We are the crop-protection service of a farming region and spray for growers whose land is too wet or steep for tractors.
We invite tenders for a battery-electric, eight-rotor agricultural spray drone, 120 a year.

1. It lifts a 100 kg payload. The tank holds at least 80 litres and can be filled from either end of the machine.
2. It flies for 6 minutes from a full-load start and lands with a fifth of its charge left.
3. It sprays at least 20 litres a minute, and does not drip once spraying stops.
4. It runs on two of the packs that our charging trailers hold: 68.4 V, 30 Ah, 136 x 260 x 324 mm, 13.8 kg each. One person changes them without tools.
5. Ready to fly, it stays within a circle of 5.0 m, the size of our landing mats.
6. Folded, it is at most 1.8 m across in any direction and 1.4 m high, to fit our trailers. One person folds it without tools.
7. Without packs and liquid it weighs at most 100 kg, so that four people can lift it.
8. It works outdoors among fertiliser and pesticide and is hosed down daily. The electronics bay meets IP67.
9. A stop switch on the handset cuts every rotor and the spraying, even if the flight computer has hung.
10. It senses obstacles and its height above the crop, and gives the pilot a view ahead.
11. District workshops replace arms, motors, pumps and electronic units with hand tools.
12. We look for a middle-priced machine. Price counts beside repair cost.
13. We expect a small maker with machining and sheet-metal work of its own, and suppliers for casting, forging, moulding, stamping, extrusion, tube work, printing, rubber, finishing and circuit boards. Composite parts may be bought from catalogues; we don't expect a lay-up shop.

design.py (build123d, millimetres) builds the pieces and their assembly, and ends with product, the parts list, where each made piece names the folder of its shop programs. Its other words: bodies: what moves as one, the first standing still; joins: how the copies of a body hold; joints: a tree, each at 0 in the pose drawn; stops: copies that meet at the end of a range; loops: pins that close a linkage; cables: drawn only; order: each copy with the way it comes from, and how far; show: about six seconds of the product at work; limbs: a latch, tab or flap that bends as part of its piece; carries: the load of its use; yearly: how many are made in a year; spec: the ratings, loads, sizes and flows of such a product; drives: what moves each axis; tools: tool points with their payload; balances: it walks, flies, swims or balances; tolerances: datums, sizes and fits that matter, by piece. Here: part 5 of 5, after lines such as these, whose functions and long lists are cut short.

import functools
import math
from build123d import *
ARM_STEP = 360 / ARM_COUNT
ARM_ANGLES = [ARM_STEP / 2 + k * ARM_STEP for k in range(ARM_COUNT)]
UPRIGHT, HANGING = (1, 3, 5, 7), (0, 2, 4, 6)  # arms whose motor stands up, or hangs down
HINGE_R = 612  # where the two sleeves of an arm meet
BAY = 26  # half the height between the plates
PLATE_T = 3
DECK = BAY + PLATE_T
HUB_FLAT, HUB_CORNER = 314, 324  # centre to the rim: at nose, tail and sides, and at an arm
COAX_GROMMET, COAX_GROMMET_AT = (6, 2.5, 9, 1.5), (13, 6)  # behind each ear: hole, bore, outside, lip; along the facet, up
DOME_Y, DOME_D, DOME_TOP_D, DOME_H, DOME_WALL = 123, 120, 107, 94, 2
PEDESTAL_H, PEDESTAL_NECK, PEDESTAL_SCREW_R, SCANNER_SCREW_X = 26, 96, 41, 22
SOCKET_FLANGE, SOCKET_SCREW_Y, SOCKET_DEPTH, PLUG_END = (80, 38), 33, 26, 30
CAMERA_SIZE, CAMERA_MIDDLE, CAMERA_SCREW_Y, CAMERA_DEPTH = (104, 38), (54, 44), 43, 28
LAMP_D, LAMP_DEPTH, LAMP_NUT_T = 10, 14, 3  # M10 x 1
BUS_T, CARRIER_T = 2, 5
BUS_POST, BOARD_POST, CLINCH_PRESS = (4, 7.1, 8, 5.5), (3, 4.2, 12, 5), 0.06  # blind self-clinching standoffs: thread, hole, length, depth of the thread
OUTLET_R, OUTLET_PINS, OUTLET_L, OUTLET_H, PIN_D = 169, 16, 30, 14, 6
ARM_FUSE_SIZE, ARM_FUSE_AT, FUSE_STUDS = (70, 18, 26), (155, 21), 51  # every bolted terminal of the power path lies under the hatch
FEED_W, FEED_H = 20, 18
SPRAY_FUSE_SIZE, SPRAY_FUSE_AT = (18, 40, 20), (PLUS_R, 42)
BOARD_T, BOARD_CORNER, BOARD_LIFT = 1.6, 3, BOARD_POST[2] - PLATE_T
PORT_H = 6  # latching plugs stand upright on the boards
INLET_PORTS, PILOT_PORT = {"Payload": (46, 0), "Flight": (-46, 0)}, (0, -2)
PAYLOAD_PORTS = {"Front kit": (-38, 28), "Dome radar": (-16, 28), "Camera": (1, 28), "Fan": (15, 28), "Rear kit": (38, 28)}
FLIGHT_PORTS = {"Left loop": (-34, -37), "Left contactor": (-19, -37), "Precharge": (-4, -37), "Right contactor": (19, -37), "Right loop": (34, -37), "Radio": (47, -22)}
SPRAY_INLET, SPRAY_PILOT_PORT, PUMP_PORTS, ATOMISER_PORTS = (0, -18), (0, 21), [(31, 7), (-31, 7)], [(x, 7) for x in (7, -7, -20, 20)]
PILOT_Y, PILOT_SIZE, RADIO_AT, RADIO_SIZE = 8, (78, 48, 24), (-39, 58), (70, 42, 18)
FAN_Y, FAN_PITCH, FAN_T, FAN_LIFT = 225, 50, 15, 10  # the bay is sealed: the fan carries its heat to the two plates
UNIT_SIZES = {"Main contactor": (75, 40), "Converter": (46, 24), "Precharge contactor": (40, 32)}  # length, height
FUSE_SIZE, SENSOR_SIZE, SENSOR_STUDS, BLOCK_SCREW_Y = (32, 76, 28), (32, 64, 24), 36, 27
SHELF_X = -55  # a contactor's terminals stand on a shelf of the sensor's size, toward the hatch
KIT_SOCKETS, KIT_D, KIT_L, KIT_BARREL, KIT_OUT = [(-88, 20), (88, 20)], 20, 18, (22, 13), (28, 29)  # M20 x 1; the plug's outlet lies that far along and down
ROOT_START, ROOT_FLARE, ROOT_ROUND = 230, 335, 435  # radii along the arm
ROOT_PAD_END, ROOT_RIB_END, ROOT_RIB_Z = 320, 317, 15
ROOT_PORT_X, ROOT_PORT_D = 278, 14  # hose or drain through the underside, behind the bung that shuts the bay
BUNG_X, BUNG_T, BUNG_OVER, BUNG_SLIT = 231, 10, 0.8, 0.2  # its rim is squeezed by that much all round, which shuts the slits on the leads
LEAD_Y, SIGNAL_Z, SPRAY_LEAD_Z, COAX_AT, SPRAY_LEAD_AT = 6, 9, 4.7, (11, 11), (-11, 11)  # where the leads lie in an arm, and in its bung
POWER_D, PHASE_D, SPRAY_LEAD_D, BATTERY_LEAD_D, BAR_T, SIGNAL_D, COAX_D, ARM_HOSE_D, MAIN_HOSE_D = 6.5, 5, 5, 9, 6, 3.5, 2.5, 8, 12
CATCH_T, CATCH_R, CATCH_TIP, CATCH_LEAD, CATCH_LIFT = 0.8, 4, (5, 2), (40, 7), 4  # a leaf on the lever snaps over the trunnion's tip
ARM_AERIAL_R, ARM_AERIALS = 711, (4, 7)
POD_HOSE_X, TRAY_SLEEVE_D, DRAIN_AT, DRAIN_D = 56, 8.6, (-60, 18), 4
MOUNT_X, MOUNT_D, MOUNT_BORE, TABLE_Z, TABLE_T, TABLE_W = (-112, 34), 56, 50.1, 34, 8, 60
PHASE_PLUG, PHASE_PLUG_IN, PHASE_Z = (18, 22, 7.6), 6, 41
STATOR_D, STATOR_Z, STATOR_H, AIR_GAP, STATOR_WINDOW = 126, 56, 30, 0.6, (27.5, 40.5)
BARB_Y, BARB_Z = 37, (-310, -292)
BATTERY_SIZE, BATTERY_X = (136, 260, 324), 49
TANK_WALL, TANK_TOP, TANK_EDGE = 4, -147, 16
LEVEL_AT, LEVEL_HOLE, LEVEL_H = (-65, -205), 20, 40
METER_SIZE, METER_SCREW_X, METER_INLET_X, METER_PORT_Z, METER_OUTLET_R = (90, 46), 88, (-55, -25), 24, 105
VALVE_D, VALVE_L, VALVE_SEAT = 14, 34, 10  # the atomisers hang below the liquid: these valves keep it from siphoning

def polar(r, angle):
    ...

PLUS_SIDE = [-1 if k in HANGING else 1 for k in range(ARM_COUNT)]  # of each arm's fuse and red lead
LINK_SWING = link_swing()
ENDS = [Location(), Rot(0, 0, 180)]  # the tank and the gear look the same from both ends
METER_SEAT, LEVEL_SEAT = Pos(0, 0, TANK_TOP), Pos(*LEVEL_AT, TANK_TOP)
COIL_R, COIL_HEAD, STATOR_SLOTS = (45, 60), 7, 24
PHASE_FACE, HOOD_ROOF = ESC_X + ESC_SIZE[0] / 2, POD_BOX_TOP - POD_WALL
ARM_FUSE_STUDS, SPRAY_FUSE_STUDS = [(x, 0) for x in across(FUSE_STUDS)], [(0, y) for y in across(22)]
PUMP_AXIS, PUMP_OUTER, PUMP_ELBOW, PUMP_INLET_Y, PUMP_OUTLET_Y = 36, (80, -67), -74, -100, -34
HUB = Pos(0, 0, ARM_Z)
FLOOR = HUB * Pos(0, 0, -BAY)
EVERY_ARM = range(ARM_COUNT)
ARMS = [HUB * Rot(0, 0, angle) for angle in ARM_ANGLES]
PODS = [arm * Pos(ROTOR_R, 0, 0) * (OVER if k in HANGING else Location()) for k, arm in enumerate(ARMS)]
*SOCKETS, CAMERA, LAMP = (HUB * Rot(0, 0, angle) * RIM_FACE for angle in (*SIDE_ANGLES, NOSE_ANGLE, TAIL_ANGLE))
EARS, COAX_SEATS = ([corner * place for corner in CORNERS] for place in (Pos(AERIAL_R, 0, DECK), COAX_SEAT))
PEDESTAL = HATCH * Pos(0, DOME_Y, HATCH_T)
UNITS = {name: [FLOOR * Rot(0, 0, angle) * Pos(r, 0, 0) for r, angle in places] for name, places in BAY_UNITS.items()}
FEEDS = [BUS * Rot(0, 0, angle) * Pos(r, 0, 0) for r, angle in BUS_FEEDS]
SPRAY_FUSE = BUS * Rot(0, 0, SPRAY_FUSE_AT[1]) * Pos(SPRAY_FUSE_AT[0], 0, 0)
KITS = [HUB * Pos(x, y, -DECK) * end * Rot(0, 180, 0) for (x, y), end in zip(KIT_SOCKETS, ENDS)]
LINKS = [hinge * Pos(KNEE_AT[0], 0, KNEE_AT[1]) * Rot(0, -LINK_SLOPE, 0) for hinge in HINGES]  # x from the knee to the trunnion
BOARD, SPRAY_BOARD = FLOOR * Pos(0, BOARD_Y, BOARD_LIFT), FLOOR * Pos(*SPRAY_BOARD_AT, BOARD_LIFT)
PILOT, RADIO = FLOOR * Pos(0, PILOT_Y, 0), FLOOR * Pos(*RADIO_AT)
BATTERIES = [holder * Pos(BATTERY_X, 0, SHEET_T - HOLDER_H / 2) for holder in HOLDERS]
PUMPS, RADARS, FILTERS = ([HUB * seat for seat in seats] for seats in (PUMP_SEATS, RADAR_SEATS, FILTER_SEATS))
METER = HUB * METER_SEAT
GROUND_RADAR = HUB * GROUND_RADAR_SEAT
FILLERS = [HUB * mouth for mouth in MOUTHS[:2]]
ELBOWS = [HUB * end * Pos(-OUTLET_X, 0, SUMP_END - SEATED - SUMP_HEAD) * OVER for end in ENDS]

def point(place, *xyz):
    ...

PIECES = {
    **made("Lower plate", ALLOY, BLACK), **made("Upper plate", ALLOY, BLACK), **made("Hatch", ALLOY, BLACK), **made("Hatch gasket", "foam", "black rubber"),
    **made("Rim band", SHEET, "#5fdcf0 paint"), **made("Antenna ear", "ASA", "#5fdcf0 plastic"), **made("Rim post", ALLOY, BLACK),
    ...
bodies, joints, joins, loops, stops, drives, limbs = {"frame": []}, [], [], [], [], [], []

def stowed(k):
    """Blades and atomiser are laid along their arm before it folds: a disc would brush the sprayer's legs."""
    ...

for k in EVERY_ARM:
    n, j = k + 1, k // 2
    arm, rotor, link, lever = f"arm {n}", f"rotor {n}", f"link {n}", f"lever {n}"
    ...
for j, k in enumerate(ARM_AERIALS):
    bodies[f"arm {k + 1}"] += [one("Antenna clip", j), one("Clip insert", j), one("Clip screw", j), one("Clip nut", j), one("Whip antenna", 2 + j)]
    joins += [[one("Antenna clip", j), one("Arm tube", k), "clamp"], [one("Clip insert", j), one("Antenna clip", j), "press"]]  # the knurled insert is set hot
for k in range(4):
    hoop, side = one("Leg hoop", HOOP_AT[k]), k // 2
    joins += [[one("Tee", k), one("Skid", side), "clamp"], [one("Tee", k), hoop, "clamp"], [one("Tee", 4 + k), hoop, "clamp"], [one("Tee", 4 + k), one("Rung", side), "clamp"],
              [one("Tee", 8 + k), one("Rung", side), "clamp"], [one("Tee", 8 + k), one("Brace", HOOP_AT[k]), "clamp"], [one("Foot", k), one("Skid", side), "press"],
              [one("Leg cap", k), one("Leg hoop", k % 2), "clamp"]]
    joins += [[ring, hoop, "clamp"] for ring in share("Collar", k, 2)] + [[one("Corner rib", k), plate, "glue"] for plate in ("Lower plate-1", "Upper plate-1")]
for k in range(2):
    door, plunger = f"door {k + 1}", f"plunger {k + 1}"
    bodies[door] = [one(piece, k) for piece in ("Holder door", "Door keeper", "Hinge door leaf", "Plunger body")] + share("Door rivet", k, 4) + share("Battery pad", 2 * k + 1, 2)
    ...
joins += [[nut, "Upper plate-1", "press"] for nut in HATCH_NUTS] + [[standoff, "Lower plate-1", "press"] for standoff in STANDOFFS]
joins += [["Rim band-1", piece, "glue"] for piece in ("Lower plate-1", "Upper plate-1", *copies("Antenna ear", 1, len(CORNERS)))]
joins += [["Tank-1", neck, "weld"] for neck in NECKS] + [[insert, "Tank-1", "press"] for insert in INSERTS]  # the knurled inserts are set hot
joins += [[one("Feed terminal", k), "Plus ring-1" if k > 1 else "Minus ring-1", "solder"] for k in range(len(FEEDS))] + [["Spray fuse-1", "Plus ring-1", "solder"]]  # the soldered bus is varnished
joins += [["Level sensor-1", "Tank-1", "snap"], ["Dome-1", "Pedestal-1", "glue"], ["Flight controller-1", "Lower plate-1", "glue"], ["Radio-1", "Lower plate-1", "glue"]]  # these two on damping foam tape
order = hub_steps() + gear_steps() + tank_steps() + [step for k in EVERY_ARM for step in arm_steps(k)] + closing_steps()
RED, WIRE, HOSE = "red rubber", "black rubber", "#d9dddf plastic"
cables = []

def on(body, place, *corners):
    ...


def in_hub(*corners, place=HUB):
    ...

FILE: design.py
def cable(d, finish, corners):
    """From corner to corner (body, place), each rounded as widely as its neighbours leave room for."""
    legs = [b - a for (_, a), (_, b) in zip(corners, corners[1:])]
    turns = [0, *(math.tan(math.radians(a.get_angle(b)) / 2) for a, b in zip(legs, legs[1:])), 0]
    room = [min(leg.length / max(a + b, 1e-6), 8 * d) for leg, a, b in zip(legs, turns, turns[1:])]
    reach = [0, *(turn * min(a, b) for turn, a, b in zip(turns[1:], room, room[1:])), 0]
    through = []
    for k, leg in enumerate(legs):
        way = leg.normalized()
        for body, place in ((corners[k][0], corners[k][1] + way * reach[k]), (corners[k + 1][0], corners[k + 1][1] - way * reach[k + 1])):
            if not through or math.dist(through[-1][1], place) > 0.5:
                through.append([body, [round(v, 2) for v in place], [round(v, 4) for v in way]])
    cables.append({"d": d, "finish": finish, "through": through})


def from_port(port, height, board=BOARD):
    """Straight up from a plug on a board to a height in the bay."""
    return in_hub((*port, BOARD_T + PORT_H), (*port, height + BAY - BOARD_LIFT), place=board)


def slack(body, k, start, y, z, swing=21, pitch=50, bends=14):
    """Waves inside an arm, which pay out the 55 mm that a lead on the axis needs when the arm folds."""
    waves = [(start + pitch * (n + 0.5), y + swing * (-1) ** n, z) for n in range(bends)]
    return on(body, ARMS[k], (start, y, z), *waves, (start + pitch * bends, y, z))


def over_the_hinge(k, y, z):
    """Along the root, through the sleeves' throats and along the tube."""
    return in_hub((HINGE_R - 60, y, z), place=ARMS[k]) + slack(f"arm {k + 1}", k, HINGE_R + 70, y, z)


def down_to(place, x, y, top, height):
    """From a height in the bay straight down on a unit's top."""
    return in_hub((x, y, height + BAY), (x, y, top), place=place)


def up_from(place, x, y, top, height):
    return down_to(place, x, y, top, height)[::-1]


METER_PORTS = TANK_TOP + METER_PORT_Z
BUS_TOP = BUS_POST[2] - DECK + CARRIER_T + BUS_T
PLUG_OUT, PLUG_Z = OUTLET_R + OUTLET_L / 2, BUS_TOP + 1.5 * OUTLET_H
for k in EVERY_ARM:
    arm, stalk, pod, side = f"arm {k + 1}", f"stalk {k // 2 + 1}", PODS[k], PLUS_SIDE[k]
    for y, colour in ((LEAD_Y, RED), (-LEAD_Y, WIRE)):
        to_bung = in_hub((PLUG_OUT, side * y, PLUG_Z), (PLUG_OUT + 10, side * y, PLUG_Z), (BUNG_X - 12, side * y, 0), place=ARMS[k])
        cable(POWER_D, colour, to_bung + over_the_hinge(k, side * y, 0) + on(arm, pod, (56, y, 0), (56, 7.5 * y, 13.5), (-105, 7.5 * y, 13.5), (-105, math.copysign(41.5, y), TABLE_Z)))
    x, y = polar(1, ARM_ANGLES[k])
    cable(SIGNAL_D, WIRE, up_from(PILOT, 32 * x, 19 * y, PILOT_SIZE[2], 20) + in_hub((118, 0, 20), (PLUG_OUT + 4, 0, 20), (BUNG_X - 12, 0, SIGNAL_Z), place=ARMS[k]) + over_the_hinge(k, 0, SIGNAL_Z)
          + on(arm, pod, (48, 0, SIGNAL_Z * side), (48, -38, 21), (-93, -38, 21), (-93, -38, TABLE_Z)))
    for y in (-6, 0, 6):
        cable(PHASE_D, WIRE, on(arm, pod, (PHASE_FACE - PHASE_PLUG_IN + PHASE_PLUG[0], y, PHASE_Z), (-62, y, PHASE_Z), (-52, y, STATOR_Z - COIL_HEAD)))
    if k in UPRIGHT:
        rise = ROOT_PORT_X - 2
        cable(ARM_HOSE_D, HOSE, in_hub((METER_OUTLET_R + VALVE_L - VALVE_SEAT, 0, METER_PORTS), (rise, 0, METER_PORTS), (rise, 0, -60), (rise, 0, -34), (rise, 0, -9), place=ARMS[k])
              + over_the_hinge(k, 0, -9) + on(arm, pod, (POD_HOSE_X, -2, -9), (POD_HOSE_X, -2, -46), (POD_HOSE_X, -2, -70), (44, BARB_Y, -116))
              + on(stalk, pod, (0, BARB_Y, -160), (0, BARB_Y, BARB_Z[1])))
        to_bung = in_hub((125, -16, 16), (PLUG_OUT, -16, 16), (BUNG_X - 14, *SPRAY_LEAD_AT), (ROOT_RIB_END, *SPRAY_LEAD_AT), (ROOT_FLARE + 20, -8, SPRAY_LEAD_Z + 1), (ROOT_ROUND, 0, SPRAY_LEAD_Z), place=ARMS[k])
        cable(SPRAY_LEAD_D, WIRE, from_port(ATOMISER_PORTS[k // 2], 16, SPRAY_BOARD) + to_bung + over_the_hinge(k, 0, SPRAY_LEAD_Z)
              + on(arm, pod, (POD_HOSE_X + 1, 0, SPRAY_LEAD_Z), (POD_HOSE_X + 1, 4.6, -30), (POD_HOSE_X + 1, 4.6, -64), (50, BARB_Y + 8, -112)) + on(stalk, pod, (12, 30, -170), (10, 20, -200), (10, 20, -226)))

for j, k in enumerate(ARM_AERIALS):
    y, z = COAX_AT
    cable(COAX_D, WIRE, on(f"arm {k + 1}", ARMS[k], (ARM_AERIAL_R, 0, -31), (ARM_AERIAL_R, 0, -24), (ARM_AERIAL_R, 0, -16), (HINGE_R + 45, 0, -16)) + slack("frame", k, 320, 0, -16, 13, 26, 10)[::-1]
          + in_hub((300, y + 3, -14), (266, y + 3, z), (254, y, z), (BUNG_X - 12, y, z), (PLUG_OUT + 8, y, 23), (110, y, 23), place=ARMS[k]) + down_to(RADIO, 60 * j - 30, -12, RADIO_SIZE[2], 23))
for ear, seat, x, y in zip(EARS, COAX_SEATS, (20, -20, -10, 10), (14, 14, -12, -12)):
    through_the_wall = in_hub((0, 0, -10), (0, 0, COAX_GROMMET_AT[1] - DECK), place=ear) + in_hub((0, 0, 9), (0, 0, -12), place=seat)
    cable(COAX_D, WIRE, through_the_wall + in_hub((-54, 4, -7), (-210, 0, -7), place=ear) + down_to(RADIO, x, y, RADIO_SIZE[2], 24))

MAINS, CONVERTERS, FUSES, SENSORS, (PRECHARGE,) = (UNITS[name] for name in ("Main contactor", "Converter", "Battery fuse", "Pack sensor", "Precharge contactor"))
MAIN_FACE, CONVERTER_TOP, PRECHARGE_TOP = -UNIT_SIZES["Main contactor"][0] / 2, UNIT_SIZES["Converter"][1], UNIT_SIZES["Precharge contactor"][1]
FUSE_TOP, SENSOR_TOP, SOCKET_BACK = FUSE_SIZE[2] - 2, SENSOR_SIZE[2] - 2, HUB_FLAT - SOCKET_DEPTH
RUN_R, RUN_Z = 212, -8  # the bars pass outside the bus, under the arms' leads


def bar_to_feed(terminals, y, feed):
    """From the inner face of a unit's terminals straight to its feed on a ring."""
    return in_hub((-SENSOR_SIZE[0] / 2, y, BAY + RUN_Z), place=terminals) + in_hub((FEED_W / 2, 0, RUN_Z - BUS_TOP), place=feed)


def from_ring(place, y, top, height):
    """Straight up from the top of what stands on the bus."""
    return in_hub((0, y, top), (0, y, height - BUS_TOP), place=place)


for k, (end, name) in enumerate(zip(ENDS, ("Right", "Left"))):
    hub, converter, fuse, sensor, shelf, run = HUB * end, CONVERTERS[k], FUSES[k], SENSORS[k], MAINS[k] * Pos(SHELF_X, 0, 0), BAY + RUN_Z
    for y in (-17, -6, 6, 17):
        cable(BATTERY_LEAD_D, RED if y < 0 else WIRE, in_hub((HUB_FLAT + PLUG_END, y, 0), (HUB_FLAT + 62, y, 0), (HUB_FLAT + 62, y, -64), place=hub)
              + in_hub((-80, y, 382), (-80, y, BATTERY_SIZE[2] - 8), place=BATTERIES[k]))
    cable(4, WIRE, in_hub((HUB_FLAT + PLUG_END, 0, 8), (HUB_FLAT + 70, 0, 8), (HUB_FLAT + 70, 0, -72), place=hub) + in_hub((-72, 0, 374), (-72, 0, BATTERY_SIZE[2] - 8), place=BATTERIES[k]))
    cable(BAR_T, WIRE, in_hub((SOCKET_BACK, 13, 0), (SOCKET_BACK - 18, 13, 0), (228, 44, RUN_Z), (*polar(RUN_R, ARM_STEP / 2), RUN_Z), place=hub) + in_hub((0, -50, run), (0, -SENSOR_SIZE[1] / 2, run), place=sensor))
    cable(BAR_T, WIRE, bar_to_feed(sensor, SENSOR_STUDS / 2, FEEDS[k]))
    cable(BAR_T, RED, in_hub((SOCKET_BACK, -13, 0), (SOCKET_BACK - 18, -13, 0), place=hub) + in_hub((30, FUSE_STUDS / 2, run), (FUSE_SIZE[0] / 2, FUSE_STUDS / 2, run), place=fuse))
    cable(BAR_T, RED, in_hub((0, -FUSE_SIZE[1] / 2, run), (0, -78, run), place=fuse) + in_hub((0, 50, run), (0, SENSOR_SIZE[1] / 2, run), place=shelf))
    cable(BAR_T, RED, bar_to_feed(shelf, -SENSOR_STUDS / 2, FEEDS[2 + k]))
    cable(3, RED, up_from(fuse, 10, 10, FUSE_TOP, 17) + down_to(converter, -12, -18, CONVERTER_TOP, 17))
    cable(2.5, RED, up_from(fuse, 2, 10, FUSE_TOP, 23) + down_to(sensor, 10, -6, SENSOR_TOP, 23))
    cable(3, WIRE, from_ring(FEEDS[k], -5, FEED_H, 15) + down_to(converter, -12, 8, CONVERTER_TOP, 15))
    cable(4.5, WIRE, from_port(list(INLET_PORTS.values())[k], 12) + down_to(converter, -12, -6, CONVERTER_TOP, 12))
    cable(3, WIRE, up_from(sensor, -10, -6, SENSOR_TOP, 9) + down_to(PILOT, 24 - 48 * k, 14 - 28 * k, PILOT_SIZE[2], 9))
    cable(3, WIRE, in_hub((SOCKET_BACK, 3, 8), (SOCKET_BACK - 40, 3, 8), place=hub) + down_to(PILOT, 34 - 68 * k, -PILOT_Y / 2, PILOT_SIZE[2], 8))
    cable(3, WIRE, in_hub((SOCKET_BACK, -3, 8), (110, -3, 8), place=hub) + from_port(FLIGHT_PORTS[f"{name} loop"], 8)[::-1])
    socket, socket_top = FLOOR * Pos(*KIT_SOCKETS[1 - k]), KIT_L - PLATE_T
    cable(4, WIRE, from_port(PUMP_PORTS[k], 12, SPRAY_BOARD) + down_to(socket, 0, 4, socket_top, 12))
    cable(4.5, WIRE, from_port(PAYLOAD_PORTS[("Rear kit", "Front kit")[k]], 5) + down_to(socket, 0, -4, socket_top, 5))
    cable(SIGNAL_D, WIRE, from_port(FLIGHT_PORTS[f"{name} contactor"], 8) + in_hub((MAIN_FACE - 95, 0, BAY + 8), (MAIN_FACE, 0, BAY + 8), place=MAINS[k]))

for colour, start, x in ((RED, from_ring(SPRAY_FUSE, SPRAY_FUSE_STUDS[0][1], SPRAY_FUSE_SIZE[2], 21), 3.6), (WIRE, from_ring(FEEDS[0], 5, FEED_H, 25), -3.6)):
    cable(4.5, colour, start + from_port((SPRAY_INLET[0] + x, SPRAY_INLET[1]), 23, SPRAY_BOARD)[::-1])
cable(SIGNAL_D, WIRE, from_port(SPRAY_PILOT_PORT, 10, SPRAY_BOARD) + down_to(PILOT, 2, 12, PILOT_SIZE[2], 10))
cable(3, RED, up_from(FUSES[0], 2, -10, FUSE_TOP, 18) + in_hub((132, -142, 18)) + down_to(PRECHARGE, 0, 20, PRECHARGE_TOP, 18))
cable(3, RED, up_from(PRECHARGE, -12, 10, PRECHARGE_TOP, 18) + from_ring(FEEDS[2], 0, FEED_H, 18)[::-1])
cable(3, WIRE, from_port(FLIGHT_PORTS["Precharge"], 0) + in_hub((-UNIT_SIZES["Precharge contactor"][0] / 2, 0, BAY), place=PRECHARGE))
cable(3, WIRE, from_port(FLIGHT_PORTS["Radio"], 14) + down_to(RADIO, 30, 0, RADIO_SIZE[2], 14))
cable(3, WIRE, from_port(PAYLOAD_PORTS["Fan"], 13) + in_hub((10, 110, 13), (16, 165, -6), (16, FAN_Y - 30, -6)))
cable(3, WIRE, from_port(PAYLOAD_PORTS["Camera"], 7) + in_hub((-3, 150, 7), (-3, HUB_FLAT - CAMERA_DEPTH, 7)))
cable(SIGNAL_D, WIRE, from_port(PAYLOAD_PORTS["Dome radar"], 13) + in_hub((-16, 70, 13), (0, DOME_Y, 13)) + in_hub((0, 0, PEDESTAL_H + 4), place=PEDESTAL))
cable(4.5, WIRE, from_port(PILOT_PORT, 13) + down_to(PILOT, 6, -12, PILOT_SIZE[2], 13))
cable(4, WIRE, in_hub((-9, HUB_FLAT - CAMERA_DEPTH, 6), (-9, 110, 6)) + down_to(RADIO, 8, 14, RADIO_SIZE[2], 6))
cable(3, WIRE, up_from(RADIO, -22, -12, RADIO_SIZE[2], 8) + down_to(PILOT, -20, 14, PILOT_SIZE[2], 8))
cable(2.5, WIRE, in_hub((0, 0, -LAMP_DEPTH), (0, 0, -30), place=LAMP) + in_hub((-46, -284, 8), (-46, -245, 16), (-10, -120, 16)) + down_to(PILOT, -14, -6, PILOT_SIZE[2], 16))


def from_kit(k, slot, x):
    """One of the three leads of a kit plug: under the legs' hoop, and over the tank's edge."""
    along, down = KIT_OUT
    return in_hub((4.5 * slot, along, down), (4.5 * slot, along + 50, down), place=KITS[k]) + in_hub((x, 190, -88), (x, 288, -88), place=HUB * ENDS[k])


for k, end in enumerate(ENDS):
    hub, pump, meter, z = HUB * end, PUMPS[k], METER * end, PUMP_AXIS
    cable(MAIN_HOSE_D, HOSE, in_hub((0, 30, 14), (0, 84, 14), place=ELBOWS[k]) + in_hub((0, 84, 46), (0, 44, 46), place=FILTERS[k]))
    cable(MAIN_HOSE_D, HOSE, in_hub((0, -44, 46), (0, -230, 46), place=FILTERS[k]) + in_hub((PUMP_ELBOW, PUMP_INLET_Y - 30, z), (PUMP_ELBOW, PUMP_INLET_Y, z), place=pump))
    cable(MAIN_HOSE_D, HOSE, in_hub((*PUMP_OUTER, z), (128, PUMP_OUTER[1], z), place=pump) + in_hub((-290, 294, -360), (-136, 300, -230), (-126, 300, METER_PORTS), place=hub)
          + in_hub((-126, 205, METER_PORTS), (METER_INLET_X[0], 120, METER_PORTS), place=hub) + in_hub((METER_INLET_X[0], 65, METER_PORT_Z), place=meter))
    cable(MAIN_HOSE_D, HOSE, in_hub((PUMP_ELBOW, PUMP_OUTLET_Y, z), (PUMP_ELBOW, 60, z), place=pump) + in_hub((-108, 304, METER_PORTS), (-108, 220, METER_PORTS), (METER_INLET_X[1], 125, METER_PORTS), place=hub)
          + in_hub((METER_INLET_X[1], 65, METER_PORT_Z), place=meter))
    cable(PHASE_D, WIRE, from_kit(k, 1, -93) + in_hub((-93, 288, -215), place=hub) + in_hub((0, 100, z), (0, 50, z), place=pump))
    cable(SIGNAL_D, WIRE, from_kit(k, 0, -88) + in_hub((-88, 340, -300), (-76, 372, -470), place=hub) + in_hub((0, -105, 14), (0, -35, 14), place=RADARS[k]))
cable(SIGNAL_D, WIRE, from_kit(1, -1, -83) + in_hub((-83, 320, -300), (-76, 354, -464), place=HUB * ENDS[1]) + in_hub((0, 63, 10), (0, 28, 10), place=GROUND_RADAR))
cable(SIGNAL_D, WIRE, from_kit(0, -1, 0)[:2] + in_hub((-40, 98, 69), (-40, 30, 69), (-40, 30, METER_SIZE[1]), place=METER))
cable(3, WIRE, in_hub((0, 0, LEVEL_H), (0, 0, LEVEL_H + 18), place=HUB * LEVEL_SEAT) + in_hub((0, -190, 40), (0, -30, 62), (0, -30, METER_SIZE[1]), place=METER))

spraying = {**{f"rotor {k + 1}": 1080 for k in EVERY_ARM}, **{f"disc {j + 1}": 2880 for j in range(len(UPRIGHT))}}
blades_in = {name: angle for k in EVERY_ARM for name, angle in {**stowed(k), f"catch {k + 1}": CATCH_LIFT}.items()}
product = {
    "name": "Eight-rotor agricultural spray drone",
    "yearly": 120,
    "pieces": PIECES,
    "bodies": bodies,
    "joins": joins,
    "joints": joints,
    "loops": loops,
    "stops": stops,
    "limbs": limbs,
    "drives": drives,
    "tools": [{"on": "Tank-1", "at": point(HUB, 0, 0, TANK_TOP), "payload_kg": 100}],
    "balances": True,
    "carries": [{"on": ["Tank-1"], "newtons": 980}],
    "cables": cables,
    "order": order,
    "tolerances": {"together": [["Arm root", "Lower plate"], ["Arm root", "Upper plate"]]},  # the dowels' holes are reamed through plate and root, with the arms set in a jig
    "show": [{"move": spraying, "seconds": 3, "steady": True}, {"move": blades_in, "seconds": 1}, {"move": {f"latch {k + 1}": LINK_SWING for k in EVERY_ARM}, "seconds": 1.5},
             {"move": {f"latch {k + 1}": 0 for k in EVERY_ARM}, "seconds": 1.5}, {"move": dict.fromkeys(blades_in, 0), "seconds": 1}],
    # 199 kg hover on 24.7 kW; pumps and atomisers take 1.7 kW more
    "spec": {"grams": 99200, "volts": 68.4, "watts": 26400, "run_hours": 0.1, "use": "aircraft, outdoor", "rpm": 1750,
             "flows": [{"of": "water", "bar": 0.05, "in": point(filler, 0, 0, 0), "out": point(elbow, 0, 28, 14), "bore": 7.5} for filler, elbow in zip(FILLERS, ELBOWS)]},
}
